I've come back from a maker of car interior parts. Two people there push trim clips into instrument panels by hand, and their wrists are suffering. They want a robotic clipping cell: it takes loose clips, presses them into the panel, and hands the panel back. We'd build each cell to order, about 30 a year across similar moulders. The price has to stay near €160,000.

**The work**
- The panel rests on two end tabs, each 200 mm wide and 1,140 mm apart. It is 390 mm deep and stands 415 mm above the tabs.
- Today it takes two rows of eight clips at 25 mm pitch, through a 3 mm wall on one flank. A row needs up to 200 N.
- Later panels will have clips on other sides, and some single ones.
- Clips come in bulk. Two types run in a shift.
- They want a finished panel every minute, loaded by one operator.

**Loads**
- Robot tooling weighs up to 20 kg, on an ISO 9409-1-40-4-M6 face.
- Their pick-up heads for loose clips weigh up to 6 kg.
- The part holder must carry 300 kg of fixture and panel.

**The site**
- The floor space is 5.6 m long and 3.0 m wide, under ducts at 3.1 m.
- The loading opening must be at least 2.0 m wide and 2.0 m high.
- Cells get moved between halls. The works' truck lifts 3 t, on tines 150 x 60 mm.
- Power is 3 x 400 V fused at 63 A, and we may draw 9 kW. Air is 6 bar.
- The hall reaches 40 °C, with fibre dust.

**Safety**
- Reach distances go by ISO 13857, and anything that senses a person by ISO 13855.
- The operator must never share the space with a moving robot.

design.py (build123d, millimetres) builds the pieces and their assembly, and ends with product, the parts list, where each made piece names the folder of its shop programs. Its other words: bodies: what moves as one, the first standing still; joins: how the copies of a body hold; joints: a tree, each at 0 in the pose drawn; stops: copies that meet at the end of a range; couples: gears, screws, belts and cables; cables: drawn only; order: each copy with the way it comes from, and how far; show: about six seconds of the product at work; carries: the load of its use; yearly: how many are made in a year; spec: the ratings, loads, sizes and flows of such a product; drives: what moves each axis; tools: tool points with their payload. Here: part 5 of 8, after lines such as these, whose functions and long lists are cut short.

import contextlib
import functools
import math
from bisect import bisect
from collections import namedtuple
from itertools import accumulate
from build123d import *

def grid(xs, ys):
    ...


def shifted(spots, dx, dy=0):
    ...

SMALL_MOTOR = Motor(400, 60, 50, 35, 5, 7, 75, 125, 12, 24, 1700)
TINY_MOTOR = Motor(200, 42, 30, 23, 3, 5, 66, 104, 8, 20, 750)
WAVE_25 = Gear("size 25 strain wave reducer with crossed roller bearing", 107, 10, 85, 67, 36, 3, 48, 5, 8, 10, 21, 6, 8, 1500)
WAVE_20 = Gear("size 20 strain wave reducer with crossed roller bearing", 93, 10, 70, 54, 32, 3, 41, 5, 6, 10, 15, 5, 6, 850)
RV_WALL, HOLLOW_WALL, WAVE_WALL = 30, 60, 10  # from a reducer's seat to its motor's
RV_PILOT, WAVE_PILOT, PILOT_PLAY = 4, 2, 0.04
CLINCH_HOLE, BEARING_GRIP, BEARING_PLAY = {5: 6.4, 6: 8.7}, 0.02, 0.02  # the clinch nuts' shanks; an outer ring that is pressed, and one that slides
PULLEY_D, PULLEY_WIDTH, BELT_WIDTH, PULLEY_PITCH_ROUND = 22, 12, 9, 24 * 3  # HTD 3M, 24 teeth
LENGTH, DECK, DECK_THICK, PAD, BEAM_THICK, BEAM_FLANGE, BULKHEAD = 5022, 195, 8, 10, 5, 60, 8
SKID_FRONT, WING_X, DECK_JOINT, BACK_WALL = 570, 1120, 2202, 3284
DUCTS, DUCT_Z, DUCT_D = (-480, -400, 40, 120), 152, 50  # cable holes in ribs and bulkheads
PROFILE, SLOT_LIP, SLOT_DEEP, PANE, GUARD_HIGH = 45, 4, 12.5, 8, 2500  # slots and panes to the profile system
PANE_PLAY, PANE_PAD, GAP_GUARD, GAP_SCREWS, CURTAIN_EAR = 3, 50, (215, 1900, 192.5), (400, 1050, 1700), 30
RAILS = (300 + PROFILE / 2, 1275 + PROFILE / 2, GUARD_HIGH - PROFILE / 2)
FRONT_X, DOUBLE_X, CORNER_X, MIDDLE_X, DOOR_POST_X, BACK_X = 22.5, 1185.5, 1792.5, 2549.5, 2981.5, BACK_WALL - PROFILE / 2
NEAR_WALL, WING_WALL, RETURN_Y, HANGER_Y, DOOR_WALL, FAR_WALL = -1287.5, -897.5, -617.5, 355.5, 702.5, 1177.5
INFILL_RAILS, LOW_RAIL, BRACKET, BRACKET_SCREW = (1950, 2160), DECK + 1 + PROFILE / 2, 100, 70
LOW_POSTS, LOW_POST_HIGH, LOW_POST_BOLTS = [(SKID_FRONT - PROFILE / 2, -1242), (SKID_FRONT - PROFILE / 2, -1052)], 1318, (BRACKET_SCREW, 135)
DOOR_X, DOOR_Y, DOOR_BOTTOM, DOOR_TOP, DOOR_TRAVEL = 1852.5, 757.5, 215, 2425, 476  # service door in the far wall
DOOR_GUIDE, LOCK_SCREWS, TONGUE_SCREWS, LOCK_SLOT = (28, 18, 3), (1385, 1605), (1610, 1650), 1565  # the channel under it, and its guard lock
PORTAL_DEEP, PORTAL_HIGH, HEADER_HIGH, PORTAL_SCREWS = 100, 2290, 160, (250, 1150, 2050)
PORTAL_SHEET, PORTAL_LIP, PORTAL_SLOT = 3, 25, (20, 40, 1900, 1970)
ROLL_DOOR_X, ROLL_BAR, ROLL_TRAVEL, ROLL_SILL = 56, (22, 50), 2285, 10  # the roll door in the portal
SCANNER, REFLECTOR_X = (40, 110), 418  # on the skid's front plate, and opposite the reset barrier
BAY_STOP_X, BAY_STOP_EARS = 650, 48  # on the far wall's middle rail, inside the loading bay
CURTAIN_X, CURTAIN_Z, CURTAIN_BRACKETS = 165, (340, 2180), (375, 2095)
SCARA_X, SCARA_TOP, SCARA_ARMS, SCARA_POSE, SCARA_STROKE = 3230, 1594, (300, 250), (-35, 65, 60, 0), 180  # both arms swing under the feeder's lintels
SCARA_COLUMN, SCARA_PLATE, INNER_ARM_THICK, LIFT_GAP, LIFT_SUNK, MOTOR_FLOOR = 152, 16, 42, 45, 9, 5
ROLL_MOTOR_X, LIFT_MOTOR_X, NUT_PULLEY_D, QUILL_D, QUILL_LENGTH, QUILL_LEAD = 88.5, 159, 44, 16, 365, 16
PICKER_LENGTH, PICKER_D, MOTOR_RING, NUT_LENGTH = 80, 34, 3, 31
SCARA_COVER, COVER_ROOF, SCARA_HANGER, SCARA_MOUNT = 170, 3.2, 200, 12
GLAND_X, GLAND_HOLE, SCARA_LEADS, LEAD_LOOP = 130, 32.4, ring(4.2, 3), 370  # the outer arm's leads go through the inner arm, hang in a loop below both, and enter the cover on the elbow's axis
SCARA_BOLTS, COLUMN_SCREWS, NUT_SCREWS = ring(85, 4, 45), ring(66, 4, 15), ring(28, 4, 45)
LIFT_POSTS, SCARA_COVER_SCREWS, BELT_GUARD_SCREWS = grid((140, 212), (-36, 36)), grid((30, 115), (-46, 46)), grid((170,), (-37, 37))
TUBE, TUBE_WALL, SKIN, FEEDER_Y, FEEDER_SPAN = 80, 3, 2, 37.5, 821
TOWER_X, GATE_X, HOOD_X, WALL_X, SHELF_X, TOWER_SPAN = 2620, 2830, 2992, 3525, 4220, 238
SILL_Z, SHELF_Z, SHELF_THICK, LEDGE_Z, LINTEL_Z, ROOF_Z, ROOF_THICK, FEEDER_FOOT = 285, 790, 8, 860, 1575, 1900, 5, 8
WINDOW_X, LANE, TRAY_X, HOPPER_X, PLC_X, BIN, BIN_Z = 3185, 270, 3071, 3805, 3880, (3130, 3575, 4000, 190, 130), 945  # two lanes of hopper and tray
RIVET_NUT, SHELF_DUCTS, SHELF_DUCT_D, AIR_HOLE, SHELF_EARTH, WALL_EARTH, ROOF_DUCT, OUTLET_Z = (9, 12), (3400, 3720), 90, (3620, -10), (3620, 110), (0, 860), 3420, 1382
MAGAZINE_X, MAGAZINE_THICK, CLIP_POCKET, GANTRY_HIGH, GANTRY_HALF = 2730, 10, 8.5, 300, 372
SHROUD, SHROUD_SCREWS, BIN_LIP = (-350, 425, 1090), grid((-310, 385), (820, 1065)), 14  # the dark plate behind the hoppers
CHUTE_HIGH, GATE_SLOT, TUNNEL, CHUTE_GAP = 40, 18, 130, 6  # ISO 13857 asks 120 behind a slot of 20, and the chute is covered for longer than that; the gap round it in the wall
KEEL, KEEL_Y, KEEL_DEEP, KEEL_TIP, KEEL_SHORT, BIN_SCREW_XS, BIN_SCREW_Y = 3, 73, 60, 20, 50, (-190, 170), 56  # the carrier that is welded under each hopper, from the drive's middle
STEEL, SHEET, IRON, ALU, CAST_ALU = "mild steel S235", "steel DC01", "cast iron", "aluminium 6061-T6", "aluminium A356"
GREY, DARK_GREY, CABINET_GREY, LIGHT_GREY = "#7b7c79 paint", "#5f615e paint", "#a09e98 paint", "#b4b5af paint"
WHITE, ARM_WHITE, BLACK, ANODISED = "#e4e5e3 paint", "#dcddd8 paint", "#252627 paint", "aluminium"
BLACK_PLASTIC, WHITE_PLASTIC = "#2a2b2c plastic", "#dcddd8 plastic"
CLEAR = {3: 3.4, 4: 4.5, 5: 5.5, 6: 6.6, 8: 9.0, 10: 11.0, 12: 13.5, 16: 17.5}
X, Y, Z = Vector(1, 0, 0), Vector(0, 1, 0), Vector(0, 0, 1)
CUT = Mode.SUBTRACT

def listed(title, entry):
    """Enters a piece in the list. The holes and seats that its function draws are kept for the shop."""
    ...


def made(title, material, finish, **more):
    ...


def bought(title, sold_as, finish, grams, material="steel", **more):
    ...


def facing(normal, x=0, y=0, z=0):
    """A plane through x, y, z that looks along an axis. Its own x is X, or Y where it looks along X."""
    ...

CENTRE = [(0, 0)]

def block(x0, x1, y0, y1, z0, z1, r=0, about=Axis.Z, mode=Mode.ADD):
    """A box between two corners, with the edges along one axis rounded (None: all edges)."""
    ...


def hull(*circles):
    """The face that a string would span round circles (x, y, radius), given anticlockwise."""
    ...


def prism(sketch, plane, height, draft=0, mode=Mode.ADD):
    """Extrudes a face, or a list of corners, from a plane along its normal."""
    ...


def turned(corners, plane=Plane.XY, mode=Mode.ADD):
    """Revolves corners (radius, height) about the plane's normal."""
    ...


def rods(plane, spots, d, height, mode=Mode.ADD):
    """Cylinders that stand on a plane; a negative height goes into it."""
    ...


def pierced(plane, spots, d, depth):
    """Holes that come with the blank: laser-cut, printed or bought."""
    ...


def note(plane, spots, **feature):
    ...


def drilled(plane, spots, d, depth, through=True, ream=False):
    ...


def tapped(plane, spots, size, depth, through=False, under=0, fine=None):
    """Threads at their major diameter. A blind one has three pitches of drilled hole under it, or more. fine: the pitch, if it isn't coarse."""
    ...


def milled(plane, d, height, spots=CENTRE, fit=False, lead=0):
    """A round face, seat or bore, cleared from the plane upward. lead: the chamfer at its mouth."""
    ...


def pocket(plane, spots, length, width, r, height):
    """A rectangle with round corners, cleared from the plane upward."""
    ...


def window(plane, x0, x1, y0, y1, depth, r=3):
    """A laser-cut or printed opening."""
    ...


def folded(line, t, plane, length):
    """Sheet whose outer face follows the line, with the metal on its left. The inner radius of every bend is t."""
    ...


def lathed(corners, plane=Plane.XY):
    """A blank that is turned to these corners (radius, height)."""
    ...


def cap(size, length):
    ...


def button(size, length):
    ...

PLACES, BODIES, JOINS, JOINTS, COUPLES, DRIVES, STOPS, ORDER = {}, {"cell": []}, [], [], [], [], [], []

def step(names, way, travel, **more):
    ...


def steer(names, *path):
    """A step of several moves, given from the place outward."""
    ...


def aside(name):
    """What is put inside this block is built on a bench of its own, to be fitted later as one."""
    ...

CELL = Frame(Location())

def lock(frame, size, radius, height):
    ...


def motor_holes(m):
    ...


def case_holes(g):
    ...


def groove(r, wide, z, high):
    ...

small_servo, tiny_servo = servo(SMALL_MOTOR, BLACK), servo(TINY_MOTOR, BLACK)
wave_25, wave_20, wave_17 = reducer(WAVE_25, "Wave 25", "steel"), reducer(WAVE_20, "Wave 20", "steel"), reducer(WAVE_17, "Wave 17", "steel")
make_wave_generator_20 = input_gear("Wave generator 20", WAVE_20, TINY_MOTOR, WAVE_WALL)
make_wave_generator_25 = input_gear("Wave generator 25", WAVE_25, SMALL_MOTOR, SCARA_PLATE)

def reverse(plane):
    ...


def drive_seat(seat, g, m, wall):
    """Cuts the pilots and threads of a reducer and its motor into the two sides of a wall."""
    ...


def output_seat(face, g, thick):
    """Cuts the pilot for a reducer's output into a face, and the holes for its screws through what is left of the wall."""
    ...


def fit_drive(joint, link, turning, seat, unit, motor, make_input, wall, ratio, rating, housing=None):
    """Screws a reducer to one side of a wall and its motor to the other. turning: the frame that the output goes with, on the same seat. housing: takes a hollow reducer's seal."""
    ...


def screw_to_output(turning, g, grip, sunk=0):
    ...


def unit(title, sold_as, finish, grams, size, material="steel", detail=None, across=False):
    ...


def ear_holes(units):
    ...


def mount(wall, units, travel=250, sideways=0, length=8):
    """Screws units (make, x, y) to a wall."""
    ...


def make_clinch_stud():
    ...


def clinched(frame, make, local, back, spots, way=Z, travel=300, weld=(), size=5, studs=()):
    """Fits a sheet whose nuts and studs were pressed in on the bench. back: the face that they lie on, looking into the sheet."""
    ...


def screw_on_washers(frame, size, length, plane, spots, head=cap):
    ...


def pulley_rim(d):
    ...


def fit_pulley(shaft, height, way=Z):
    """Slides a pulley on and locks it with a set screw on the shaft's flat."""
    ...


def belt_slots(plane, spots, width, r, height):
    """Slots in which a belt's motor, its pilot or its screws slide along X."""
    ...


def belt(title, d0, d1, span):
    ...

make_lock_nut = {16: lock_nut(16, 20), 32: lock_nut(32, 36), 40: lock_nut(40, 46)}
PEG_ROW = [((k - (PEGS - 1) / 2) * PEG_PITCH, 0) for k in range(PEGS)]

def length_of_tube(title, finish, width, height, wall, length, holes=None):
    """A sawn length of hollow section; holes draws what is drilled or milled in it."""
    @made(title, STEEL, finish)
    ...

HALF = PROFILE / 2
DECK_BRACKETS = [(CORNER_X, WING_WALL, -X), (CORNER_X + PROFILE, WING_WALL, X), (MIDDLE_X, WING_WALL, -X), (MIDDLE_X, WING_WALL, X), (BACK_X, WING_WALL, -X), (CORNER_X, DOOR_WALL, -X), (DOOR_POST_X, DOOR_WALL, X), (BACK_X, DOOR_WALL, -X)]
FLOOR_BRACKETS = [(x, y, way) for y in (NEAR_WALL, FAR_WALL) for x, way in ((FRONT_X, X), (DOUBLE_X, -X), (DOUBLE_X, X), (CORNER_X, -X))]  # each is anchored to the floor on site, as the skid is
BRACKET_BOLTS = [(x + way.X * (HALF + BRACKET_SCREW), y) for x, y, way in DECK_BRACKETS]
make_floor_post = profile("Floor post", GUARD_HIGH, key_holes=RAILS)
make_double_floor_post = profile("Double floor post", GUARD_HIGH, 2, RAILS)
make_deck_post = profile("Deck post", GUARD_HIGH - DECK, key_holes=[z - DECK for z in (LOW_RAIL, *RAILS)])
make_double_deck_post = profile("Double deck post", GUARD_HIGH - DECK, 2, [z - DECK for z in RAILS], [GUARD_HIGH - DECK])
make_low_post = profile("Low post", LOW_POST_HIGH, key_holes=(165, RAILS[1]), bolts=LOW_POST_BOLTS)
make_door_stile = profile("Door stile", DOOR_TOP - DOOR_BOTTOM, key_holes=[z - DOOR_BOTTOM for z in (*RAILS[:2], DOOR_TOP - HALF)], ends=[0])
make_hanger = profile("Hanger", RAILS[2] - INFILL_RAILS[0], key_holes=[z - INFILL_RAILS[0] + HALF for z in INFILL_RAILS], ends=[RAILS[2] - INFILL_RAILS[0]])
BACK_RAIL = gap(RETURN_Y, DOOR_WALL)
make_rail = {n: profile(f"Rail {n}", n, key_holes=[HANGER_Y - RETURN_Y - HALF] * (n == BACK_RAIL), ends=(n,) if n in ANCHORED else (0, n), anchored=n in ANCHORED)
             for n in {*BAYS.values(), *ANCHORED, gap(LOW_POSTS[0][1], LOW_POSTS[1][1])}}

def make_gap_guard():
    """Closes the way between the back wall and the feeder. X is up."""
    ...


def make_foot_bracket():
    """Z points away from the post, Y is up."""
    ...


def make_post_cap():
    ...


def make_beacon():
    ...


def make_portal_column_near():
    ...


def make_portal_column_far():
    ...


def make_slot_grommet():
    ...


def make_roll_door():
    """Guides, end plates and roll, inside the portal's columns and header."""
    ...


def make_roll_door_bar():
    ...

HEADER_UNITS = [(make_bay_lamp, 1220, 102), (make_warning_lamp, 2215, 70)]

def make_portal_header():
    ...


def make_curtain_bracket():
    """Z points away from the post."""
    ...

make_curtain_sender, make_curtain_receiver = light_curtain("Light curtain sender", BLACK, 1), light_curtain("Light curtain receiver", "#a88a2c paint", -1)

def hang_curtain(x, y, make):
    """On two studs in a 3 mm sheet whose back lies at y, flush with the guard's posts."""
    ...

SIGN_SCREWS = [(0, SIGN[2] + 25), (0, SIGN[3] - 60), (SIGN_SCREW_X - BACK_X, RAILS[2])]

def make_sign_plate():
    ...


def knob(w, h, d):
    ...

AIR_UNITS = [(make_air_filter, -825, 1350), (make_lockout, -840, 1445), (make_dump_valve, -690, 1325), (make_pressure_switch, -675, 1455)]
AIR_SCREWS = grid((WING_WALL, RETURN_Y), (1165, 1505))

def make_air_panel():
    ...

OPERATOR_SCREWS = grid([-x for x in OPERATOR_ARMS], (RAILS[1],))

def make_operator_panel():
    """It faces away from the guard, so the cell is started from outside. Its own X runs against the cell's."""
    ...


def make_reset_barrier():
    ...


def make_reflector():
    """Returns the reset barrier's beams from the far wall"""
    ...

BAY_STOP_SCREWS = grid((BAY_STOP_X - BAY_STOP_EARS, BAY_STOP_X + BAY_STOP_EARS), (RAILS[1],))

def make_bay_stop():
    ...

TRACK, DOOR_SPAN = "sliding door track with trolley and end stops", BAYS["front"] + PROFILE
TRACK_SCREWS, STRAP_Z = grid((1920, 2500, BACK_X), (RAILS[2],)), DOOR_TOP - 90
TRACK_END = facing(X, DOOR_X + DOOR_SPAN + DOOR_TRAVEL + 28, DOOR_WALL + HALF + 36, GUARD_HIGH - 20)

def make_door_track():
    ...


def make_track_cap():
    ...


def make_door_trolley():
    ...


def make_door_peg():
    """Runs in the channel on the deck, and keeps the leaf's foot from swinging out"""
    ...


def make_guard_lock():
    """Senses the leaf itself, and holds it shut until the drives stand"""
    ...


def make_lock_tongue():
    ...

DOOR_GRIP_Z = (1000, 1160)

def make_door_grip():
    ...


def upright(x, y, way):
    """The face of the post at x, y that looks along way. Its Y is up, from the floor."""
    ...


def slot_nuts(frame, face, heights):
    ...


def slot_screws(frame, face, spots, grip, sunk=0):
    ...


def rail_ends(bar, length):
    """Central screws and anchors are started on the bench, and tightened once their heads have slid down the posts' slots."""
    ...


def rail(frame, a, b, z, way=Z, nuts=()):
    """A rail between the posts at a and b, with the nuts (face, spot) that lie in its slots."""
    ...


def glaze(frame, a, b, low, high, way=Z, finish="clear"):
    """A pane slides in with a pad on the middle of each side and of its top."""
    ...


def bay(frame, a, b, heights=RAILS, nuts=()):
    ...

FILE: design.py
def build_guard():
    posts = {}
    for y, turn in ((NEAR_WALL, 90), (FAR_WALL, -90)):
        posts |= {(x, y): CELL.put(make_floor_post, Pos(x, y)) for x in (FRONT_X, CORNER_X)}
        posts[DOUBLE_X, y] = posts[DOUBLE_X, y + math.copysign(PROFILE, turn)] = CELL.put(make_double_floor_post, Pos(DOUBLE_X, y) * Rot(0, 0, turn))
    posts[CORNER_X + PROFILE, WING_WALL] = CELL.put(make_double_deck_post, Pos(CORNER_X, WING_WALL, DECK))
    for spot in ((MIDDLE_X, WING_WALL), (BACK_X, WING_WALL), (BACK_X, RETURN_Y), *grid((CORNER_X, DOOR_POST_X, BACK_X), (DOOR_WALL,))):
        posts[spot] = CELL.put(make_deck_post, Pos(*spot, DECK))
    for z, brackets in ((0, FLOOR_BRACKETS), (DECK, DECK_BRACKETS)):
        for x, y, way in brackets:
            face = upright(x, y, way)
            slot_nuts(CELL, face, [z + BRACKET_SCREW])
            CELL.on(face).put(make_foot_bracket, Pos(0, z), Y)
            slot_screws(CELL, face, [(0, z + BRACKET_SCREW)], 9)
    CELL.screw(button(8, 20), Plane.XY.offset(DECK + 9), BRACKET_BOLTS)

    # the low partition beside the headstock
    for spot in LOW_POSTS[::-1]:
        posts[spot] = CELL.put(make_low_post, Pos(*spot))
    CELL.on(face := upright(*LOW_POSTS[1], -X)).put(make_foot_bracket, way=Y)
    CELL.screw(cap(8, 65), face.offset(9), [(0, LOW_POST_BOLTS[0])])
    CELL.screw(cap(8, 65), face, [(0, LOW_POST_BOLTS[1])])
    for z in (165, RAILS[1]):
        rail(CELL, *LOW_POSTS, z)
    slot_nuts(CELL, face := upright(*LOW_POSTS[0], -X), [660])
    CELL.on(face).put(make_reset_barrier)
    slot_screws(CELL, face, [(0, 660)], 4)

    # the light curtain, and the loading portal with its roll door
    for y, make, flip in ((NEAR_WALL + PROFILE, make_curtain_sender, 180), (FAR_WALL - PROFILE, make_curtain_receiver, 0)):
        slot_nuts(CELL, face := upright(DOUBLE_X, y, X), CURTAIN_BRACKETS)
        for z in CURTAIN_BRACKETS:
            with aside(name := f"bracket {len(ORDER)}"):
                sheet = (arm := CELL.on(face).on(Pos(0, z) * Rot(0, 0, flip))).put(make_curtain_bracket)
                arm.on(facing(-X, HALF, z=CURTAIN_X - CURTAIN_EAR)).put(make_clinch_stud, way=-Z, travel=15, press=[sheet])
            arm.fit(name)
        slot_screws(CELL, face, grid((0,), CURTAIN_BRACKETS), 3)
        hang_curtain(DOUBLE_X + HALF + CURTAIN_X, y + math.copysign(HALF, y), make)
    jambs = upright(FRONT_X, NEAR_WALL, Y), upright(FRONT_X, FAR_WALL, -Y)
    for face in jambs:
        slot_nuts(CELL, face, PORTAL_SCREWS)
    with aside("portal"):
        header = clinched(CELL.on(Pos(0, NEAR_WALL + HALF, PORTAL_HIGH)), make_portal_header, Plane.XY, facing(X, PORTAL_DEEP - PORTAL_SHEET), ear_holes(HEADER_UNITS))
        for y, way, make_column in ((NEAR_WALL + HALF, 1, make_portal_column_near), (FAR_WALL - HALF, -1, make_portal_column_far)):
            CELL.put(make_column, Pos(0, y), -Z, weld=[header])
            CELL.on(facing(X, PORTAL_DEEP - PORTAL_SHEET, y + way * sum(PORTAL_SLOT[:2]) / 2, sum(PORTAL_SLOT[2:]) / 2)).put(make_slot_grommet, travel=20)
        mount(CELL.on(facing(X, PORTAL_DEEP, NEAR_WALL + HALF, PORTAL_HIGH)), HEADER_UNITS)
    CELL.fit("portal", -X, 400)
    shutter = CELL.slide("roll door", facing(-Z, ROLL_DOOR_X, (NEAR_WALL + FAR_WALL) / 2, PORTAL_HIGH + ROLL_BAR[1] / 2), (0, ROLL_TRAVEL))
    CELL.fit(pair := [CELL.lay(make_roll_door), shutter.lay(make_roll_door_bar)], -X, 200)
    STOPS.extend(dict(joint="roll door", at=end, between=pair) for end in (0, ROLL_TRAVEL))
    DRIVES.append(dict(joint="roll door", by=pair, rated=150, peak=300, speed=2000, brake=True))
    for face in jambs:
        slot_screws(CELL, face, grid((0,), PORTAL_SCREWS), 6)

    # the walls, bay by bay
    inside, outside = facing(-Y, y=FAR_WALL - HALF), Plane((0, FAR_WALL + HALF, 0), x_dir=-X, z_dir=Y)
    for y, side in ((NEAR_WALL, WING_WALL), (FAR_WALL, DOOR_WALL)):
        bay(CELL, (FRONT_X, y), (DOUBLE_X, y), nuts=[*((inside, s) for s in ((REFLECTOR_X, RAILS[0]), *BAY_STOP_SCREWS)), *((outside, s) for s in OPERATOR_SCREWS[::-1])] if y > 0 else ())
        bay(CELL, (DOUBLE_X, y), (CORNER_X, y))
        bay(CELL, (CORNER_X, y), (CORNER_X, side))
    bay(CELL, (CORNER_X + PROFILE, WING_WALL), (MIDDLE_X, WING_WALL))
    bay(CELL, (MIDDLE_X, WING_WALL), (BACK_X, WING_WALL), nuts=[(sign := upright(BACK_X, WING_WALL, -Y), SIGN_SCREWS[2])])
    bay(CELL, (BACK_X, WING_WALL), (BACK_X, RETURN_Y), (LOW_RAIL, *RAILS[1:]))
    bay(CELL, (DOOR_POST_X, DOOR_WALL), (BACK_X, DOOR_WALL))
    slot_nuts(CELL, jamb := upright(CORNER_X, DOOR_WALL, X), LOCK_SCREWS)
    CELL.on(jamb).put(make_guard_lock, travel=100)
    slot_screws(CELL, jamb, grid((0,), LOCK_SCREWS), 4)
    lintel = Plane((0, DOOR_WALL + HALF, 0), x_dir=-X, z_dir=Y)
    rail(CELL, (DOOR_POST_X, DOOR_WALL), (CORNER_X, DOOR_WALL), RAILS[2], nuts=[(lintel, (-x, z)) for x, z in TRACK_SCREWS[1::-1]])
    with aside("back wall"):
        top = CELL.on(Plane((BACK_X, RETURN_Y + HALF, RAILS[2]), x_dir=Z, z_dir=Y))
        top.put(make_rail[BACK_RAIL])
        with aside("hanger"):
            CELL.put(make_hanger, Pos(BACK_X, HANGER_Y, INFILL_RAILS[0] - HALF))
            CELL.screw(button(8, 20), Plane.XY.offset(RAILS[2] - HALF + SLOT_LIP), [(BACK_X, HANGER_Y)])
        CELL.fit("hanger", Y, 400)
        rail_ends(top, BACK_RAIL)
        span = (BACK_X, RETURN_Y), (BACK_X, HANGER_Y)
        rail(CELL, *span, INFILL_RAILS[1], -Z)
        glaze(CELL, *span, *INFILL_RAILS, -Z, "#dfe2ea plastic")
        rail(CELL, *span, INFILL_RAILS[0], -Z)
    CELL.fit("back wall", Z, 650)
    CELL.on(outside).put(make_operator_panel, travel=100)
    slot_screws(CELL, outside, OPERATOR_SCREWS, 4)
    CELL.on(inside).put(make_reflector, Pos(REFLECTOR_X, RAILS[0]), travel=60)
    slot_screws(CELL, inside, [(REFLECTOR_X, RAILS[0])], 4)
    CELL.on(inside).put(make_bay_stop, Pos(BAY_STOP_X, RAILS[1]), travel=100)
    slot_screws(CELL, inside, BAY_STOP_SCREWS, 4)
    slot_nuts(CELL, sign, [z for _, z in SIGN_SCREWS[:2]])
    CELL.on(sign).put(make_sign_plate)
    slot_screws(CELL, sign, SIGN_SCREWS, 2)
    for y, z in AIR_SCREWS:
        slot_nuts(CELL, upright(BACK_X, y, X), [z])
    CELL.on(back := facing(X, BACK_WALL)).put(make_air_panel, travel=150)
    slot_screws(CELL, back, AIR_SCREWS, 6)
    mount(CELL.on(back.offset(6)), AIR_UNITS, 150)

    for face in (upright(BACK_X, RETURN_Y, -X), upright(BACK_X, DOOR_WALL, X)):
        slot_nuts(CELL, face, GAP_SCREWS)
        CELL.on(face).put(make_gap_guard, Rot(0, 0, 90), travel=60)
        screw_on_washers(CELL, 8, 20, face.offset(PANE), grid((0,), GAP_SCREWS), button)

    # the sliding service door
    door = CELL.slide("service door", facing(X, DOOR_X, DOOR_Y, DOOR_TOP + 25), (0, DOOR_TRAVEL), holds_by="hand")
    slot_nuts(CELL, upright(BACK_X, DOOR_WALL, Y), RAILS[2:])
    CELL.fit(runners := [CELL.lay(make_door_track), door.lay(make_door_trolley)], Y, 200)
    slot_screws(CELL, lintel, [(-x, z) for x, z in TRACK_SCREWS], 9)
    CELL.on(TRACK_END).put(make_track_cap, travel=20)
    CELL.screw(button(6, 12), TRACK_END.offset(3), CENTRE)
    STOPS.extend(dict(joint="service door", at=end, between=runners) for end in (0, DOOR_TRAVEL))
    stiles = (DOOR_X, DOOR_Y), (DOOR_X + DOOR_SPAN, DOOR_Y)
    with aside("door leaf"):
        for spot in stiles:
            door.put(make_door_stile, Pos(*spot, DOOR_BOTTOM))
            door.on(facing(-Z, *spot, DOOR_BOTTOM)).put(make_door_peg, travel=20)
            slot_nuts(door, upright(*spot, Y), [*DOOR_GRIP_Z * (spot == stiles[0]), STRAP_Z])
        slot_nuts(door, edge := upright(*stiles[0], -Y), TONGUE_SCREWS)
        bay(door, *stiles, (*RAILS[:2], DOOR_TOP - HALF))
    CELL.fit("door leaf", X, DOOR_SPAN + 600)
    for spot in stiles:
        slot_screws(door, upright(*spot, Y), [(0, STRAP_Z)], 4)
    door.on(face := upright(*stiles[0], Y)).put(make_door_grip, travel=60)
    slot_screws(door, face, grid((0,), DOOR_GRIP_Z), 4)
    steer(door.on(edge).lay(make_lock_tongue), 60 * X, -150 * Y)
    slot_screws(door, edge, grid((0,), TONGUE_SCREWS), 4, sunk=2 * PROFILE)
    for (x, y), post in posts.items():
        CELL.put(make_post_cap, Pos(x, y, LOW_POST_HIGH if (x, y) in LOW_POSTS else GUARD_HIGH), travel=30, press=[post])
    CELL.put(make_beacon, Pos(CORNER_X, WING_WALL, GUARD_HIGH), travel=30)


# ================================================================ SCARA, hanging in the feeder
@made("SCARA column", ALU, ARM_WHITE)
def make_scara_column():
    with BuildPart() as column:
        lathed([(57, 0), (94, 0), (95, 1), (95, 12), (75, 12), (75, SCARA_COLUMN), (57.5, SCARA_COLUMN), (57, SCARA_COLUMN - 0.5)])
        drilled(Plane.XY.offset(12), SCARA_BOLTS, CLEAR[8], 12)
        tapped(Plane.XY.offset(SCARA_COLUMN), COLUMN_SCREWS, 6, 14)
    return column.part


@made("SCARA base plate", ALU, ARM_WHITE)
def make_scara_base_plate():
    """z = 0 is the reducer's seat."""
    recess, deep, pilot, spigot = WAVE_25.body / 2, WAVE_25.spigot + 0.5, SMALL_MOTOR.pilot / 2, 57 - PILOT_PLAY / 2
    with BuildPart() as plate:
        lathed([(pilot, -SCARA_PLATE), (spigot - 0.5, -SCARA_PLATE), (spigot, 0.5 - SCARA_PLATE), (spigot, 3 - SCARA_PLATE), (75, 3 - SCARA_PLATE), (75, -3), (72, 0), (recess + 0.5, 0), (recess, -0.5), (recess, -deep), (pilot, -deep)])
        drilled(Plane.XY, COLUMN_SCREWS, CLEAR[6], SCARA_PLATE - 3)
        tapped(Plane.XY, case_holes(WAVE_25), 5, SCARA_PLATE, through=True)
        tapped(facing(-Z, z=-SCARA_PLATE), motor_holes(SMALL_MOTOR), 5, SCARA_PLATE - deep, through=True)
    return plate.part


def bar_blank(face, thick):
    """A plate whose outline is milled."""
    prism(face, Plane.XY, thick)
    note(Plane.XY, CENTRE, kind="outline", face=face, thick=thick)


@made("SCARA inner arm", ALU, ARM_WHITE)
def make_scara_inner_arm():
    near, far = facing(-Z), facing(Z, SCARA_ARMS[0], z=INNER_ARM_THICK)
    with BuildPart() as arm:
        bar_blank(hull((0, 0, 55), (SCARA_ARMS[0], 0, 48)), INNER_ARM_THICK)
        for face, g in ((near, WAVE_25), (far, WAVE_20)):
            milled(reverse(face.offset(-WAVE_PILOT - 10)), 2 * g.out_circle + 14, INNER_ARM_THICK - WAVE_PILOT - 10)
            output_seat(face, g, 10)
        pocket(Plane.XY.offset(8), [(SCARA_ARMS[0] / 2 - 4, 0)], 210, 80, 15, INNER_ARM_THICK - 8)
        milled(Plane.XY, GLAND_HOLE, 8, [(GLAND_X, 0)])
    return arm.part


def belt_stage(motor_x):
    """Seats for a nut of the quill and for a motor, which slides to let the belt on and to tension it, in a plate that lies from z = 0 up."""
    under, quill = Plane.XY.offset(SCARA_PLATE), [(SCARA_ARMS[1], 0)]
    belt_slots(Plane.XY.offset(MOTOR_FLOOR), [(motor_x, 0)], 53, 24, SCARA_PLATE - MOTOR_FLOOR)
    belt_slots(Plane.XY, [(motor_x, 0)], TINY_MOTOR.pilot + 0.4, TINY_MOTOR.pilot / 2, MOTOR_FLOOR)
    belt_slots(facing(-Z, z=MOTOR_FLOOR), shifted(motor_holes(TINY_MOTOR), motor_x), CLEAR[4], 2.2, MOTOR_FLOOR)
    milled(Plane.XY, 48, SCARA_PLATE, quill, fit=True, lead=0.5)
    tapped(under, shifted(NUT_SCREWS, SCARA_ARMS[1]), 4, 9)


@made("SCARA outer arm", ALU, ARM_WHITE)
def make_scara_outer_arm():
    under = Plane.XY.offset(SCARA_PLATE)
    with BuildPart() as arm:
        bar_blank(hull((0, 0, 56), (SCARA_ARMS[1], 0, 54)), SCARA_PLATE)
        milled(Plane.XY.offset(WAVE_WALL), 56, SCARA_PLATE - WAVE_WALL)
        drive_seat(facing(-Z), WAVE_20, TINY_MOTOR, WAVE_WALL)
        belt_stage(ROLL_MOTOR_X)
        tapped(under, LIFT_POSTS, 5, 11)
        drilled(under, SCARA_COVER_SCREWS, CLEAR[4], SCARA_PLATE)
        tapped(facing(-Z), BELT_GUARD_SCREWS, 4, 9)
    return arm.part


@made("SCARA lift plate", ALU, ANODISED)
def make_scara_lift_plate():
    with BuildPart() as plate:
        bar_blank(hull((140, -33, 11), (SCARA_ARMS[1], 0, 45), (140, 33, 11)), SCARA_PLATE)
        belt_stage(LIFT_MOTOR_X)
        drilled(Plane.XY.offset(SCARA_PLATE), LIFT_POSTS, CLEAR[5], SCARA_PLATE)
        drilled(Plane.XY.offset(SCARA_PLATE), LIFT_POSTS, 10, LIFT_SUNK, through=None)
    return plate.part


@made("Motor ring", STEEL, "zinc steel")
def make_motor_ring():
    """The nut plate with which a belt's motor is clamped where it was set."""
    top = Plane.XY.offset(MOTOR_RING)
    with BuildPart() as plate:
        rods(Plane.XY, CENTRE, 54, MOTOR_RING)
        pierced(top, CENTRE, TINY_MOTOR.pilot + 2, MOTOR_RING)
        tapped(top, motor_holes(TINY_MOTOR), 3, MOTOR_RING, through=True)
    return plate.part


@made("Spacer", ALU, ANODISED)
def make_spacer():
    with BuildPart() as spacer:
        lathed([(2.75, 0), (5.5, 0), (6, 0.5), (6, LIFT_GAP - 0.5), (5.5, LIFT_GAP), (2.75, LIFT_GAP)])
    return spacer.part


@made("SCARA cover", "PETG", "#3a3b3d plastic")
def make_scara_cover():
    with BuildPart() as cover:
        prism(hull((22, 0, 55), (SCARA_ARMS[1], 0, 53)), Plane.XY, SCARA_COVER)
        chamfer(cover.faces().sort_by(Axis.Z)[-1].edges(), 3)
        prism(hull((22, 0, 52), (SCARA_ARMS[1], 0, 50)), Plane.XY, SCARA_COVER - COVER_ROOF, mode=CUT)
        rods(Plane.XY, SCARA_COVER_SCREWS, 14, SCARA_COVER - COVER_ROOF)
        rods(Plane.XY, SCARA_COVER_SCREWS, 5, 11, CUT)
        pierced(Plane.XY.offset(SCARA_COVER), [(SCARA_ARMS[1], 0)], PICKER_D + 3, COVER_ROOF)
        pierced(Plane.XY.offset(SCARA_COVER), CENTRE, GLAND_HOLE, COVER_ROOF)
    return cover.part


@bought("Lead gland", "split cable gland M32 x 1.5 with strain relief, for three 6 mm leads with their plugs on", BLACK_PLASTIC, 30, "PA6", threads=[{"male": True, "d": 32, "pitch": 1.5, "from": [0, 0, 0], "to": [0, 0, -15]}])
def make_lead_gland():
    with BuildPart() as gland:
        turned([(0, -15), (15.5, -15), (16, -14.5), (16, 0), (20, 0), (20, 5), (18, 5), (18, 24, 5), (0, 24)])
        pierced(Plane.XY.offset(24), SCARA_LEADS, 6, 39)
    return gland.part


def fit_gland(face, thick):
    face.put(make_lead_gland, travel=30)
    face.put(make_lock_nut[32], Pos(0, 0, -thick), -Z, 20)


@listed("Insert M4", dict(bought="INSERT M4x8"))
def make_insert():
    with BuildPart() as insert:
        turned([(2, -8), (2.5, -8), (2.5, 0), (2, 0)])
    return insert.part


@made("SCARA belt guard", "PETG", WHITE_PLASTIC)
def make_scara_belt_guard():
    with BuildPart() as guard:
        prism(hull((ROLL_MOTOR_X, 0, 31), (SCARA_ARMS[1], 0, 31)), Plane.XY, 20)
        block(162, 178, -44, 44, 0, 4, 5)
        prism(hull((ROLL_MOTOR_X, 0, 28.5), (SCARA_ARMS[1], 0, 28.5)), Plane.XY, 17.5, mode=CUT)
        pierced(Plane.XY.offset(4), BELT_GUARD_SCREWS, CLEAR[4], 4)
        pierced(Plane.XY.offset(20), [(SCARA_ARMS[1], 0)], QUILL_D + 2, 2.5)
    return guard.part


QUILL = "ball screw spline 16 x 16 with rotating nuts"


@bought("Nut ring", QUILL, "steel", 150)
def make_nut_ring():
    """z = 0 is the flange's seat."""
    with BuildPart() as race:
        turned([(16.03, -15), (24 - PILOT_PLAY / 2, -15), (24 - PILOT_PLAY / 2, 0), (32, 0), (32, 6), (16.03, 6), (16.03, -2), (18.03, -4), (16.03, -6)])
        pierced(Plane.XY.offset(6), NUT_SCREWS, CLEAR[4], 6)
        pierced(Plane.XY.offset(6), NUT_SCREWS, 7.4, 2)
    return race.part


def quill_nut(title, ribs):
    @bought(title, QUILL, "steel", 130)
    def make_quill_nut():
        with BuildPart() as nut:
            turned([(QUILL_D / 2 + 0.03, -NUT_LENGTH), (14, -NUT_LENGTH), (14, -18), (16, -18), (16, -6), (18, -4), (16, -2), (16, 8), (QUILL_D / 2 + 0.03, 8)])
            for way in ribs:
                block(way * (QUILL_D / 2 - 0.97), way * (QUILL_D / 2 + 1), -1.47, 1.47, -NUT_LENGTH, 8)
        return nut.part
    return make_quill_nut


make_spline_nut, make_screw_nut = quill_nut("Spline nut", (1, -1)), quill_nut("Screw nut", ())


@bought("Quill", QUILL, "steel", 430)
def make_quill():
    """Hollow for the vacuum line, with a stop collar at its top. Its helix is."""
    with BuildPart() as quill:
        turned([(4, 0), (13, 0), (13, 3), (QUILL_D / 2, 3), (QUILL_D / 2, QUILL_LENGTH), (4, QUILL_LENGTH)])
        for way in (1, -1):
            block(way * (QUILL_D / 2 - 1), way * QUILL_D, -1.5, 1.5, 3, QUILL_LENGTH, mode=CUT)
        tapped(Plane.XY.offset(QUILL_LENGTH), CENTRE, 10, 14)
    return quill.part


@bought("Pulley 48", "toothed pulley HTD 3M 48 teeth, bore 28 with M5 cross hole", ANODISED, 35, "aluminium")
def make_nut_pulley():
    with BuildPart() as pulley:
        turned([(14, 0), *pulley_rim(NUT_PULLEY_D), (14, PULLEY_WIDTH)])
        tapped(facing(X, NUT_PULLEY_D / 2, z=PULLEY_WIDTH / 2), CENTRE, 5, NUT_PULLEY_D / 2 - 13.5, through=True)
    return pulley.part


make_roll_belt = belt("Roll belt", PULLEY_D, NUT_PULLEY_D, SCARA_ARMS[1] - ROLL_MOTOR_X)
make_lift_belt = belt("Lift belt", PULLEY_D, NUT_PULLEY_D, SCARA_ARMS[1] - LIFT_MOTOR_X)


@bought("Clip picker", "sprung vacuum pick-up with M10 stud", BLACK_PLASTIC, 90, "aluminium", threads=[{"male": True, "d": 10, "pitch": 1.5, "from": [0, 0, 0], "to": [0, 0, -12]}])
def make_clip_picker():
    with BuildPart() as picker:
        turned([(1.5, -12), (5, -12), (5, 0), (PICKER_D / 2, 0), (PICKER_D / 2, 34), (6, 38), (6, PICKER_LENGTH), (3.1, PICKER_LENGTH), (3.1, PICKER_LENGTH - 8), (1.5, PICKER_LENGTH - 8)])
    return picker.part

def build_scara():
    base = CELL.on(Pos(SCARA_X, FEEDER_Y, SCARA_TOP) * Rot(0, 180, 0))
    seat = Plane.XY.offset(SCARA_COLUMN + SCARA_PLATE - 3)
    inner = base.hinge("scara 1", seat.offset(20), SCARA_POSE[0], (-140, 140)).on(Pos(0, 0, WAVE_25.height - WAVE_PILOT - 20))
    elbow_z = INNER_ARM_THICK - WAVE_PILOT + WAVE_20.height
    outer = inner.hinge("scara 2", facing(Z, SCARA_ARMS[0], z=elbow_z - 15), SCARA_POSE[1], (-150, 150)).on(Pos(0, 0, 15))
    lift, over = outer.on(Pos(0, 0, SCARA_PLATE + LIFT_GAP)), facing(Z, SCARA_ARMS[1], z=SCARA_PLATE)
    spline, screw = outer.hinge("scara 4", over, SCARA_POSE[3], (-400, 400)), lift.hinge("scara 3 nut", over)
    quill = spline.slide("scara 3", Plane.XY, (-SCARA_POSE[2], SCARA_STROKE - SCARA_POSE[2])).on(Pos(0, 0, SCARA_POSE[2] - SCARA_STROKE - SCARA_PLATE - 24))
    nuts = {}

    def stage(plate, nut, make_quill_nut, motor_x, make_belt, joint, follows):
        motor, belt_z = plate.on(facing(-Z, motor_x, z=MOTOR_FLOOR)), SCARA_PLATE - NUT_LENGTH
        with aside(joint + " motor"):
            parts, spin = tiny_servo.lay(motor, joint)
            motor.fit(parts)
            small = fit_pulley(spin, TINY_MOTOR.reach - PULLEY_WIDTH)
        motor.fit(joint + " motor", -Z, 60)
        motor.put(make_motor_ring, Pos(0, 0, MOTOR_FLOOR), travel=20)
        motor.screw(cap(3, 14), facing(-Z, z=-TINY_MOTOR.plate), motor_holes(TINY_MOTOR))
        plate.fit(pair := [plate.lay(make_nut_ring, over), nut.lay(make_quill_nut)], Z, 60)
        plate.screw(cap(4, 10), over.offset(4), NUT_SCREWS, sunk=2)
        large = nut.put(make_nut_pulley, Pos(0, 0, -NUT_LENGTH), -Z, 30)
        lock(nut, 5, 14, PULLEY_WIDTH / 2 - NUT_LENGTH)
        step([band := plate.lay(make_belt, Pos(motor_x, 0, belt_z))], plate.way(-Z), 30, in_place="wound")  # an endless belt, laid over the flanges while the motor is slid in
        COUPLES.append(dict(follows=joint + " rotor", drive=follows, between=[small, large], belt=band))
        nuts[joint] = pair[1]
        return parts[:2]

    with aside("scara lift"):
        lift.put(make_scara_lift_plate)
        DRIVES.append(dict(joint="scara 3", by=stage(lift, screw, make_screw_nut, LIFT_MOTOR_X, make_lift_belt, "scara 3", "scara 3 nut"), rated=300, peak=900, speed=800, brake=True, **{"with": "scara 4"}))
    with aside("scara outer arm"):
        outer.put(make_scara_outer_arm)
        fit_drive("scara 2", outer, inner.on(facing(-Z, SCARA_ARMS[0], z=elbow_z)), facing(-Z), wave_20, tiny_servo, make_wave_generator_20, WAVE_WALL, 50, (21, 44, 650))
        DRIVES.append(dict(joint="scara 4", by=stage(outer, spline, make_spline_nut, ROLL_MOTOR_X, make_roll_belt, "scara 4", "scara 4"), rated=1.2, peak=3.6, speed=2400, brake=True))
        for spot in LIFT_POSTS:
            outer.put(make_spacer, Pos(*spot, SCARA_PLATE), travel=120)
        outer.fit("scara lift", Z, 150)
        outer.on(facing(-Z)).put(make_scara_belt_guard, travel=30)
        outer.screw(cap(4, 10), facing(-Z, z=-4), BELT_GUARD_SCREWS)
        shaft = quill.put(make_quill, way=-Z, travel=QUILL_LENGTH)
        lift.screw(cap(5, 60), Plane.XY.offset(SCARA_PLATE - LIFT_SUNK), LIFT_POSTS, sunk=LIFT_SUNK)  # the lift plate floats until the quill has lined up both nuts
        with aside("scara cover"):
            cover = outer.put(make_scara_cover, Pos(0, 0, SCARA_PLATE))
            for spot in SCARA_COVER_SCREWS:
                outer.on(facing(-Z, *spot, SCARA_PLATE)).put(make_insert, travel=12, press=[cover])  # knurled, and melted in
            fit_gland(outer.on(Pos(0, 0, SCARA_PLATE + SCARA_COVER)), COVER_ROOF)
        outer.fit("scara cover", Z, 220)
        outer.screw(cap(4, 25), facing(-Z), SCARA_COVER_SCREWS)
        quill.put(make_clip_picker, Pos(0, 0, QUILL_LENGTH), travel=30)
        COUPLES.append(dict(follows="scara 3 nut", drive="scara 3", ratio=360 / QUILL_LEAD, between=[nuts["scara 3"], shaft], unit=True))  # this nut also turns with scara 4, to keep the quill's height
    with aside("scara"):
        base.put(make_scara_base_plate, seat)
        fit_drive("scara 1", base, inner.on(Pos(0, 0, WAVE_PILOT - WAVE_25.height)), seat, wave_25, small_servo, make_wave_generator_25, SCARA_PLATE, -50, (33, 73, 420))
        base.put(make_scara_column, way=-Z, travel=170)
        base.screw(cap(6, 25), seat, COLUMN_SCREWS)
        with aside("scara inner arm"):
            inner.put(make_scara_inner_arm)
            fit_gland(inner.on(facing(-Z, GLAND_X)), 8)
        inner.fit("scara inner arm", Z, 40)
        screw_to_output(inner.on(Pos(0, 0, WAVE_PILOT - WAVE_25.height)), WAVE_25, 10)
        outer.fit("scara outer arm", Z, 250)
        screw_to_output(inner.on(facing(-Z, SCARA_ARMS[0], z=elbow_z)), WAVE_20, 10)
    steer("@scara", -60 * Z, 120 * Y, -1000 * X)
    base.screw(button(8, 20), Plane.XY.offset(12), SCARA_BOLTS, sideways=200)
    return namedtuple("Scara", "base inner outer quill")(base, inner, outer, quill)


# ================================================================ clip feeder
BIN_SCREWS = grid(BIN_SCREW_XS, (-BIN_SCREW_Y, BIN_SCREW_Y))
SIDES = (FEEDER_Y - FEEDER_SPAN / 2, FEEDER_Y + FEEDER_SPAN / 2)
LANES = (FEEDER_Y - LANE, FEEDER_Y + LANE)
POST_Z, TABLE_Z, OUTER = DECK + FEEDER_FOOT, SHELF_Z - SHELF_THICK - TUBE / 2, (FEEDER_SPAN + TUBE) / 2
FEEDER_FEET = [(x, y, math.copysign(1, FEEDER_Y - y)) for x, y in grid((GATE_X, WALL_X, SHELF_X), SIDES) + grid((TOWER_X,), (SIDES[0], SIDES[0] + TOWER_SPAN))]
FEEDER_BOLTS = [(x, y + way * 68) for x, y, way in FEEDER_FEET]
SIDE_BEAM, CROSS_BEAM, RIVET_SEATS = WALL_X - GATE_X - TUBE, FEEDER_SPAN - TUBE, {}
WALL_SCREWS, SHELF_SCREWS, HOOD_SIDE_SCREWS, HOOD_FRONT_SCREWS, ROOF_SCREWS = (850, 1350, 1845), (550, 730), (1665, 1845), (1800, 1870), (-270, 270)


def frame_tube(title, length, **faces):
    """80 mm tube; faces gives the heights of the rivet nuts in its x, minus_x, y and minus_y walls."""
    ways = dict(x=X, minus_x=-X, y=Y, minus_y=-Y)
    seats = [Plane(ways[name] * TUBE / 2 + z * Z, x_dir=Z, z_dir=ways[name]) for name, heights in faces.items() for z in heights]
    RIVET_SEATS[title] = [seat.origin for seat in seats]

    def holes():
        for seat in seats:
            drilled(seat, CENTRE, RIVET_NUT[0], TUBE_WALL)
    return length_of_tube(title, LIGHT_GREY, TUBE, TUBE, TUBE_WALL, length, holes)


@bought("Rivet nut", "blind rivet nut M6 with small countersunk head, grip 0.5 to 3", "zinc steel", 3)
def make_rivet_nut():
    d, length = RIVET_NUT
    with BuildPart() as nut:
        rods(Plane.XY, CENTRE, d, -length)
        pierced(Plane.XY, CENTRE, 7, TUBE_WALL)
        tapped(Plane.XY.offset(-TUBE_WALL), CENTRE, 6, length - TUBE_WALL, through=True)
    return nut.part


def rivet_nuts(face, spots):
    """Sets a nut in the tube that lies under each spot."""
    seats = [((place * Pos(seat)).position, f"{title}-{k}") for title in RIVET_SEATS for k, place in enumerate(PLACES[title], 1) for seat in RIVET_SEATS[title]]
    for spot in spots:
        CELL.on(face).put(make_rivet_nut, Pos(*spot), travel=20, crimp=[name for at, name in seats if (at - face.from_local_coords(spot)).length < 0.1])


def clad(make, place, way, face, spots, thick=SKIN):
    """Screws a panel to the frame. face: the tubes' outer side."""
    rivet_nuts(face, spots)
    CELL.put(make, place, way)
    CELL.screw(button(6, 12) if thick == SKIN else cap(6, 16), face.offset(thick), spots)


def above(z0, heights):
    return [z - z0 for z in heights]


make_gate_post = frame_tube("Gate post", LINTEL_Z + TUBE / 2 - POST_Z)
make_wall_post = frame_tube("Wall post", ROOF_Z - POST_Z, **dict.fromkeys(("x", "y", "minus_y"), above(POST_Z, WALL_SCREWS)))
make_shelf_post = frame_tube("Shelf post", SHELF_Z - SHELF_THICK - POST_Z, **dict.fromkeys(("x", "y", "minus_y"), above(POST_Z, SHELF_SCREWS)))
make_hood_post = frame_tube("Hood post", ROOF_Z - LINTEL_Z - TUBE / 2, minus_x=above(LINTEL_Z + TUBE / 2, HOOD_FRONT_SCREWS), **dict.fromkeys(("y", "minus_y"), above(LINTEL_Z + TUBE / 2, HOOD_SIDE_SCREWS)))
make_side_beam = frame_tube("Side beam", SIDE_BEAM, x=[SIDE_BEAM / 2])
make_cross_beam = frame_tube("Cross beam", CROSS_BEAM)
make_roof_beam = frame_tube("Roof beam", CROSS_BEAM, x=[CROSS_BEAM / 2 + y for y in ROOF_SCREWS])
make_hood_beam = frame_tube("Hood beam", WALL_X - HOOD_X - TUBE)
make_tower_beam = frame_tube("Tower beam", GATE_X - TOWER_X - TUBE)
make_tower_bar = frame_tube("Tower bar", TOWER_SPAN - TUBE)


@made("Feeder foot", STEEL, LIGHT_GREY)
def make_feeder_foot():
    with BuildPart() as foot:
        block(-46, 46, -46, 88, 0, FEEDER_FOOT, 8)
        pierced(Plane.XY.offset(FEEDER_FOOT), [(0, 68)], CLEAR[8], FEEDER_FOOT)
    return foot.part


def platform(w, h, d):
    block(-75, 75, -97.5, 97.5, d - 15, d, 8, mode=CUT)


def leaf_springs(w, h, d):
    for x in (-0.6 * w, 0.6 * w):
        prism([(x - 24, 25), (x - 12, 25), (x + 24, d - 20), (x + 12, d - 20)], Plane.XZ.offset(-h - 3), 2 * h + 6)
    for way in (1, -1):  # the coil's covers, and the heads of their bolts
        block(-95, 95, way * h, way * (h + 3), 24, 88, 6, Axis.Y)
        rods(facing(way * Y, y=way * (h + 3), z=56), grid((-78, -30, 30, 78), (-20, 20)), 13, 4)
    block(-w - 6, w + 6, -h - 4, h + 4, d - 22, d)
    tapped(Plane.XY.offset(d), BIN_SCREWS, 6, 13)


def lens(w, h, d):
    rods(Plane.XY, CENTRE, 40, -70)
    block(-w - 18, w + 18, -h + 4, h - 4, 0, 18, 6)


def camera_stand(w, h, d):
    prism([(-w, d), (w, d), (w * 0.4, 190), (-w, 190)], Plane.XZ.offset(-h), 2 * h)
    block(-w - 45, w + 10, -h, h + 30, 190, 235, 6)
    rods(facing(-X, -w - 45, 0, 212), CENTRE, 36, 30)


def control_face(w, h, d):
    prism([(-h, d), (h, d), (h * 0.9, d + 60), (-h * 0.1, d + 120), (-h, d + 130)], Plane.YZ.offset(-w * 0.75), w * 1.5)
    rods(facing(Y, 0, h * 0.5, d + 50), CENTRE, 34, 55)
    block(-w * 0.75, w * 0.75, -h, 18 - h, d, d + 142, 4, Axis.X)  # the ledge under its knobs
    rods(Plane.XY.offset(d + 110), grid((-55, 0, 55), (-0.4 * h,)), 26, 36)


def cable_entry(w, h, d):
    rods(Plane.XY, [(SHELF_DUCTS[1] - PLC_X, 0)], SHELF_DUCT_D + 6, 20, CUT)


def tilted_head(w, h, d):
    rods(Plane((0, h - 8, d / 2 + 10), x_dir=X, z_dir=(0, -0.6, 0.8)), CENTRE, 54, 120)


make_sorting_tray = unit("Sorting tray", "three-axis vibratory sorting tray 195 x 150, with a grooved plate that stands clips head up, backlight and air purge, 24 V 100 W", "#55575a paint", 8000, (190, 215, 130), "aluminium", platform)
make_hopper_drive = unit("Hopper drive", "linear vibratory drive 230 V 60 W", "#4a4b48 paint", 14000, (440, 130, BIN_Z - KEEL - SHELF_Z), "cast iron", leaf_springs)
make_camera = unit("Sorting camera", "smart camera 24 V 12 W with lens and ring light", "#a5a6a4 paint", 900, (90, 110, 80), "aluminium", lens)
make_check_camera = unit("Check camera", "clip check camera 24 V 12 W on its stand", "#aeafac paint", 2600, (76, 150, 20), "aluminium", camera_stand)
make_hopper_control = unit("Hopper controller", "vibration controller 230 V 6 A", BLACK_PLASTIC, 2400, (250, 160, 70), "PC-ABS V0", control_face)
make_lane_regulator = unit("Lane regulator", "precision air regulator G1/4", BLACK_PLASTIC, 450, (70, 70, 70), "aluminium", tilted_head, across=True)
make_lane_valve = unit("Lane valve", "hand shut-off valve G1/4", "#a8242c plastic", 150, (36, 44, 110), "aluminium", knob)
make_plc_box = unit("PLC box", "safety PLC 24 V 60 W in its enclosure, with fieldbus switch, fuses and terminals", BLACK, 14000, (420, 520, 300), detail=cable_entry)
make_ejector = unit("Picker ejector", "vacuum ejector 24 V 2 W with blow-off and vacuum switch", "#3d4a78 plastic", 120, (30, 70, 40), "PBT-GF30")
WALL_UNITS = [*((make_hopper_control, y, 1478) for y in (-160, 220)), *((make_lane_regulator, y, 1325) for y in (-90, 40, 170))]
REGULATOR_UNITS = [(make_lane_valve, y, 1228) for y in (-70, 60, 190)]
SHELF_UNITS = [(make, x, y) for y in LANES for make, x in ((make_sorting_tray, TRAY_X), (make_hopper_drive, HOPPER_X))] + [(make_ejector, 3465, 120)]
AIR_OUTLETS, ROOF_DUCTS = [(y, OUTLET_Z) for _, y, _ in WALL_UNITS[2:]], grid((SCARA_X, ROOF_DUCT), (FEEDER_Y,))
EYEBOLTS, MAGAZINE_POSTS = grid((SHELF_X - 80,), (SIDES[0] + 62, SIDES[1] - 62)), grid((MAGAZINE_X + 28,), (FEEDER_Y - 115, FEEDER_Y + 115))
GANTRY_SCREWS = grid((TRAY_X - 30, TRAY_X + 25), (FEEDER_Y - GANTRY_HALF - 25, FEEDER_Y + GANTRY_HALF + 25))
PLC_UNITS = [(make_plc_box, PLC_X, FEEDER_Y)]


@made("Shelf", STEEL, WHITE)
def make_shelf():
    top = Plane.XY.offset(SHELF_THICK)
    with BuildPart() as shelf:
        block(GATE_X + TUBE / 2, SHELF_X + TUBE / 2, FEEDER_Y - OUTER, FEEDER_Y + OUTER, 0, SHELF_THICK)
        for y in SIDES:
            block(WALL_X - 41, WALL_X + 41, y - 41, y + 41, 0, SHELF_THICK, mode=CUT)
        pierced(top, grid(SHELF_DUCTS, (FEEDER_Y,)), SHELF_DUCT_D, SHELF_THICK)
        pierced(top, [AIR_HOLE], DUCT_D, SHELF_THICK)
        pierced(top, EYEBOLTS, 10.5, SHELF_THICK)
        tapped(top, [*ear_holes(SHELF_UNITS + PLC_UNITS), SHELF_EARTH], 5, SHELF_THICK, through=True)
    return shelf.part


@bought("Eyebolt", "lifting eyebolt DIN 580 M10", "zinc steel", 110, threads=[{"male": True, "d": 10, "pitch": 1.5, "from": [0, 0, 0], "to": [0, 0, -17]}])
def make_eyebolt():
    with BuildPart() as eye:
        turned([(0, -17), (5, -17), (5, 0), (12.5, 0), (12.5, 6), (0, 7)])
        with Locations(facing(Y, z=25).location):
            Torus(17.5, 5)
    return eye.part


@made("Ledge", STEEL, DARK_GREY)
def make_ledge():
    with BuildPart() as ledge:
        block(MAGAZINE_X - 50, GATE_X + 30, SIDES[0] + 50, SIDES[1] - 50, 0, 8, 10)
        tapped(Plane.XY.offset(8), MAGAZINE_POSTS, 5, 8, through=True)
    return ledge.part


@made("Magazine", "stainless steel 304", "stainless steel")
def make_magazine():
    """The SCARA stands clips in its holes, at the pitch of the gripper's pegs. Their barbs are free in them, so they lift straight out."""
    top = Plane.XY.offset(MAGAZINE_THICK)
    with BuildPart() as bar:
        block(-12, 40, -125, 125, 0, MAGAZINE_THICK, 5)
        drilled(top, [(0, y) for y, _ in PEG_ROW], CLIP_POCKET, MAGAZINE_THICK)
        drilled(top, shifted(MAGAZINE_POSTS, -MAGAZINE_X, -FEEDER_Y), CLEAR[5], MAGAZINE_THICK)
    return bar.part


@bought("Clip", "plastic trim clip 14", "#d9c45a plastic", 0.8, "acetal (POM)", prop=True)
def make_clip():
    with BuildPart() as clip:
        turned([(0, -16), (2, -15), (4, -8), (2.5, -5), (2.5, 0), (7, 0), (7, 2), (2.9, 2), (2.9, 7), (1.8, 9), (0, 9)])
    return clip.part


@made("SCARA mount", STEEL, LIGHT_GREY)
def make_scara_mount():
    with BuildPart() as plate:
        block(-110, 110, -110, 110, 0, SCARA_MOUNT, 10)
        pierced(Plane.XY.offset(SCARA_MOUNT), CENTRE, 60, SCARA_MOUNT)
        tapped(Plane.XY.offset(SCARA_MOUNT), SCARA_BOLTS, 8, SCARA_MOUNT, through=True)
    return plate.part


make_scara_hanger = length_of_tube("SCARA hanger", LIGHT_GREY, SCARA_HANGER, SCARA_HANGER, 6, ROOF_Z - TUBE - SCARA_TOP - SCARA_MOUNT)


@made("Tower cap", STEEL, LIGHT_GREY)
def make_tower_cap():
    with BuildPart() as plate:
        block(-44, 44, -TOWER_SPAN / 2 - 40, TOWER_SPAN / 2 + 44, 0, 8, 6)
        tapped(Plane.XY.offset(8), make_check_camera.ears, 5, 8, through=True)
    return plate.part


def skin_panel(corners, screws, thick=SKIN):
    prism(corners, Plane.XY, thick)
    pierced(Plane.XY.offset(thick), screws, CLEAR[6], thick)


LOWER_SKIN_SCREWS = grid(((GATE_X + WALL_X) / 2, (WALL_X + SHELF_X) / 2), (SILL_Z, TABLE_Z)) + grid((SHELF_X,), SHELF_SCREWS)
UPPER_SKIN_SCREWS = grid((WALL_X,), WALL_SCREWS) + grid((HOOD_X,), HOOD_SIDE_SCREWS)
SKIN_FRONT, SKIN_WALL, SKIN_END, SKIN_TOP = HOOD_X - TUBE / 2 - SKIN, WALL_X + TUBE / 2 + SKIN, SHELF_X + TUBE / 2 + SKIN, ROOF_Z + ROOF_THICK


@made("Lower side panel", SHEET, WHITE)
def make_lower_side_panel():
    gate, sill = GATE_X + TUBE / 2, SILL_Z - TUBE / 2
    with BuildPart() as panel:
        skin_panel([(gate, sill, 2), (SKIN_END, sill, 2), (SKIN_END, SHELF_Z, 2), (WINDOW_X, SHELF_Z), (WINDOW_X, LEDGE_Z, 2), (gate, LEDGE_Z, 2)], LOWER_SKIN_SCREWS)
    return panel.part


@made("Upper side panel", SHEET, WHITE)
def make_upper_side_panel():
    lintel = LINTEL_Z + TUBE / 2
    with BuildPart() as panel:
        skin_panel([(WINDOW_X + 1, SHELF_Z + 1, 2), (SKIN_WALL, SHELF_Z + 1, 2), (SKIN_WALL, SKIN_TOP, 2), (SKIN_FRONT, SKIN_TOP, 2), (SKIN_FRONT, lintel, 2), (WINDOW_X + 1, lintel, 2)], UPPER_SKIN_SCREWS)
    return panel.part


def across_feeder(z0, z1):
    return [(FEEDER_Y - OUTER, z0, 2), (FEEDER_Y + OUTER, z0, 2), (FEEDER_Y + OUTER, z1, 2), (FEEDER_Y - OUTER, z1, 2)]


VALVE_TRAY_SCREWS = grid((-150, 270), (1255,))
WALL_NUTS = ear_holes(WALL_UNITS + REGULATOR_UNITS) + VALVE_TRAY_SCREWS + SHROUD_SCREWS


def chute_windows():
    """They follow the chute and its keels, too closely for a finger."""
    half, inner, outer, low, foot = BIN[3] / 2 + CHUTE_GAP, KEEL_Y - CHUTE_GAP, KEEL_Y + KEEL + CHUTE_GAP, -CHUTE_GAP, -KEEL_DEEP - CHUTE_GAP
    side = [(inner, low - KEEL, 3), (inner, foot, 3), (outer, foot, 3), (outer, low, 3), (half, low, 5), (half, CHUTE_HIGH + CHUTE_GAP, 5)]
    for y in LANES:
        prism(side + [(-u, v, r) for u, v, r in side[::-1]], facing(Z, y, BIN_Z), SKIN, mode=CUT)


@made("Wall panel", SHEET, "#dfe1e6 paint")
def make_wall_panel():
    with BuildPart() as panel:
        skin_panel(across_feeder(SHELF_Z + 1, SKIN_TOP), grid(SIDES, WALL_SCREWS))
        chute_windows()
        pierced(Plane.XY.offset(SKIN), WALL_NUTS, CLINCH_HOLE[5], SKIN)
        pierced(Plane.XY.offset(SKIN), AIR_OUTLETS, 16, SKIN)
        pierced(Plane.XY.offset(SKIN), [WALL_EARTH], 5, SKIN)
    return panel.part


@made("Hopper shroud", SHEET, BLACK)
def make_hopper_shroud():
    """Takes the knocks of filling, behind the hoppers."""
    y0, y1, top = SHROUD
    with BuildPart() as plate:
        block(y0, y1, SHELF_Z + 1, top, 0, SKIN, 5)
        chute_windows()
        pierced(Plane.XY.offset(SKIN), SHROUD_SCREWS, CLEAR[5], SKIN)
    return plate.part


@made("Valve tray", SHEET, "#8d8f90 paint")
def make_valve_tray():
    with BuildPart() as tray:
        folded([(1190, 170), (1165, 170), (1165, 0), (1270, 0)], SKIN, Plane.YZ.offset(-165), 450)
        pierced(Plane.XY.offset(SKIN), VALVE_TRAY_SCREWS + ear_holes(REGULATOR_UNITS), CLEAR[5], SKIN)
    return tray.part


@made("End panel", SHEET, "#c9cacb paint")
def make_end_panel():
    with BuildPart() as panel:
        skin_panel(across_feeder(505, SHELF_Z), grid(SIDES, SHELF_SCREWS))
    return panel.part


@made("Hood front", SHEET, WHITE)
def make_hood_front():
    with BuildPart() as panel:
        skin_panel(across_feeder(HOOD_FRONT_SCREWS[0] - 30, SKIN_TOP), grid(SIDES, HOOD_FRONT_SCREWS))
    return panel.part


ROOF_SPOTS = grid((HOOD_X, WALL_X), [FEEDER_Y + y for y in ROOF_SCREWS])


@made("Roof", STEEL, WHITE)
def make_roof():
    top = Plane.XY.offset(ROOF_THICK)
    with BuildPart() as roof:
        skin_panel([(x, FEEDER_Y + y, 2) for x, y in ((SKIN_FRONT + SKIN, -OUTER), (SKIN_WALL - SKIN, -OUTER), (SKIN_WALL - SKIN, OUTER), (SKIN_FRONT + SKIN, OUTER))], ROOF_SPOTS, ROOF_THICK)
        for y in LANES:
            window(top, TRAY_X - 38, TRAY_X + 38, y - 55, y + 55, ROOF_THICK, 8)
        pierced(top, ROOF_DUCTS, 60, ROOF_THICK)
        tapped(top, GANTRY_SCREWS, 5, ROOF_THICK, through=True)
    return roof.part


CAMERA_UNITS = [(make_camera, TRAY_X, y) for y in LANES]


@made("Camera gantry", STEEL, BLACK)
def make_camera_gantry():
    y0, y1, top = FEEDER_Y - GANTRY_HALF, FEEDER_Y + GANTRY_HALF, Plane.XY.offset(GANTRY_HIGH + 4)
    with BuildPart() as gantry:
        folded([(y0 - 42, 0), (y0 + 4, 0), (y0 + 4, GANTRY_HIGH), (y1 - 4, GANTRY_HIGH), (y1 - 4, 0), (y1 + 42, 0)], 4, Plane.YZ.offset(TRAY_X - 45), 90)
        pierced(Plane.XY.offset(4), GANTRY_SCREWS, CLEAR[5], 4)
        pierced(top, grid((TRAY_X,), LANES), 46, 4)
        pierced(top, ear_holes(CAMERA_UNITS), CLINCH_HOLE[5], 4)
    return gantry.part


BIN_FINISH = "#6b6c69 paint"


@made("Hopper bin", "stainless steel 304", BIN_FINISH)
def make_hopper_bin():
    """Bin and dosing chute in one fold, drawn from the drive's middle."""
    tip, gate, end, wide, high = BIN
    with BuildPart() as trough:
        flank = [(wide / 2, 0), (wide / 2, high - SKIN), (wide / 2 + BIN_LIP, high - SKIN)]
        folded([(-y, z) for y, z in flank[::-1]] + flank, SKIN, Plane.YZ.offset(tip - HOPPER_X), end - tip)
        block(tip - HOPPER_X, gate - HOPPER_X, -wide, wide, CHUTE_HIGH, high, mode=CUT)
        pierced(Plane.XY.offset(SKIN), BIN_SCREWS, CLEAR[6], SKIN)
    return trough.part


@bought("Lock washer", "wedge-lock washer pair M6, 10.8 x 1.8", "zinc steel", 1)
def make_lock_washer():
    with BuildPart() as pair:
        turned(groove(3.25, 2.15, 0, 1.8))
    return pair.part


@made("Bin end", "stainless steel 304", "#3a3b3a paint")
def make_bin_end():
    """One shuts the bin's back. Another stands higher, as the gate under which the clips leave."""
    half = BIN[3] / 2 - SKIN
    with BuildPart() as plate:
        prism([(-half, SKIN, 2.5), (half, SKIN, 2.5), (half, BIN[4]), (-half, BIN[4])], Plane.XY, SKIN)
    return plate.part


@made("Chute cover", "stainless steel 304", BIN_FINISH)
def make_chute_cover():
    """Makes a tunnel of the chute from the gate through the wall"""
    with BuildPart() as cover:
        block(-TUNNEL, 0, SKIN - BIN[3] / 2, BIN[3] / 2 - SKIN, 0, SKIN)
    return cover.part
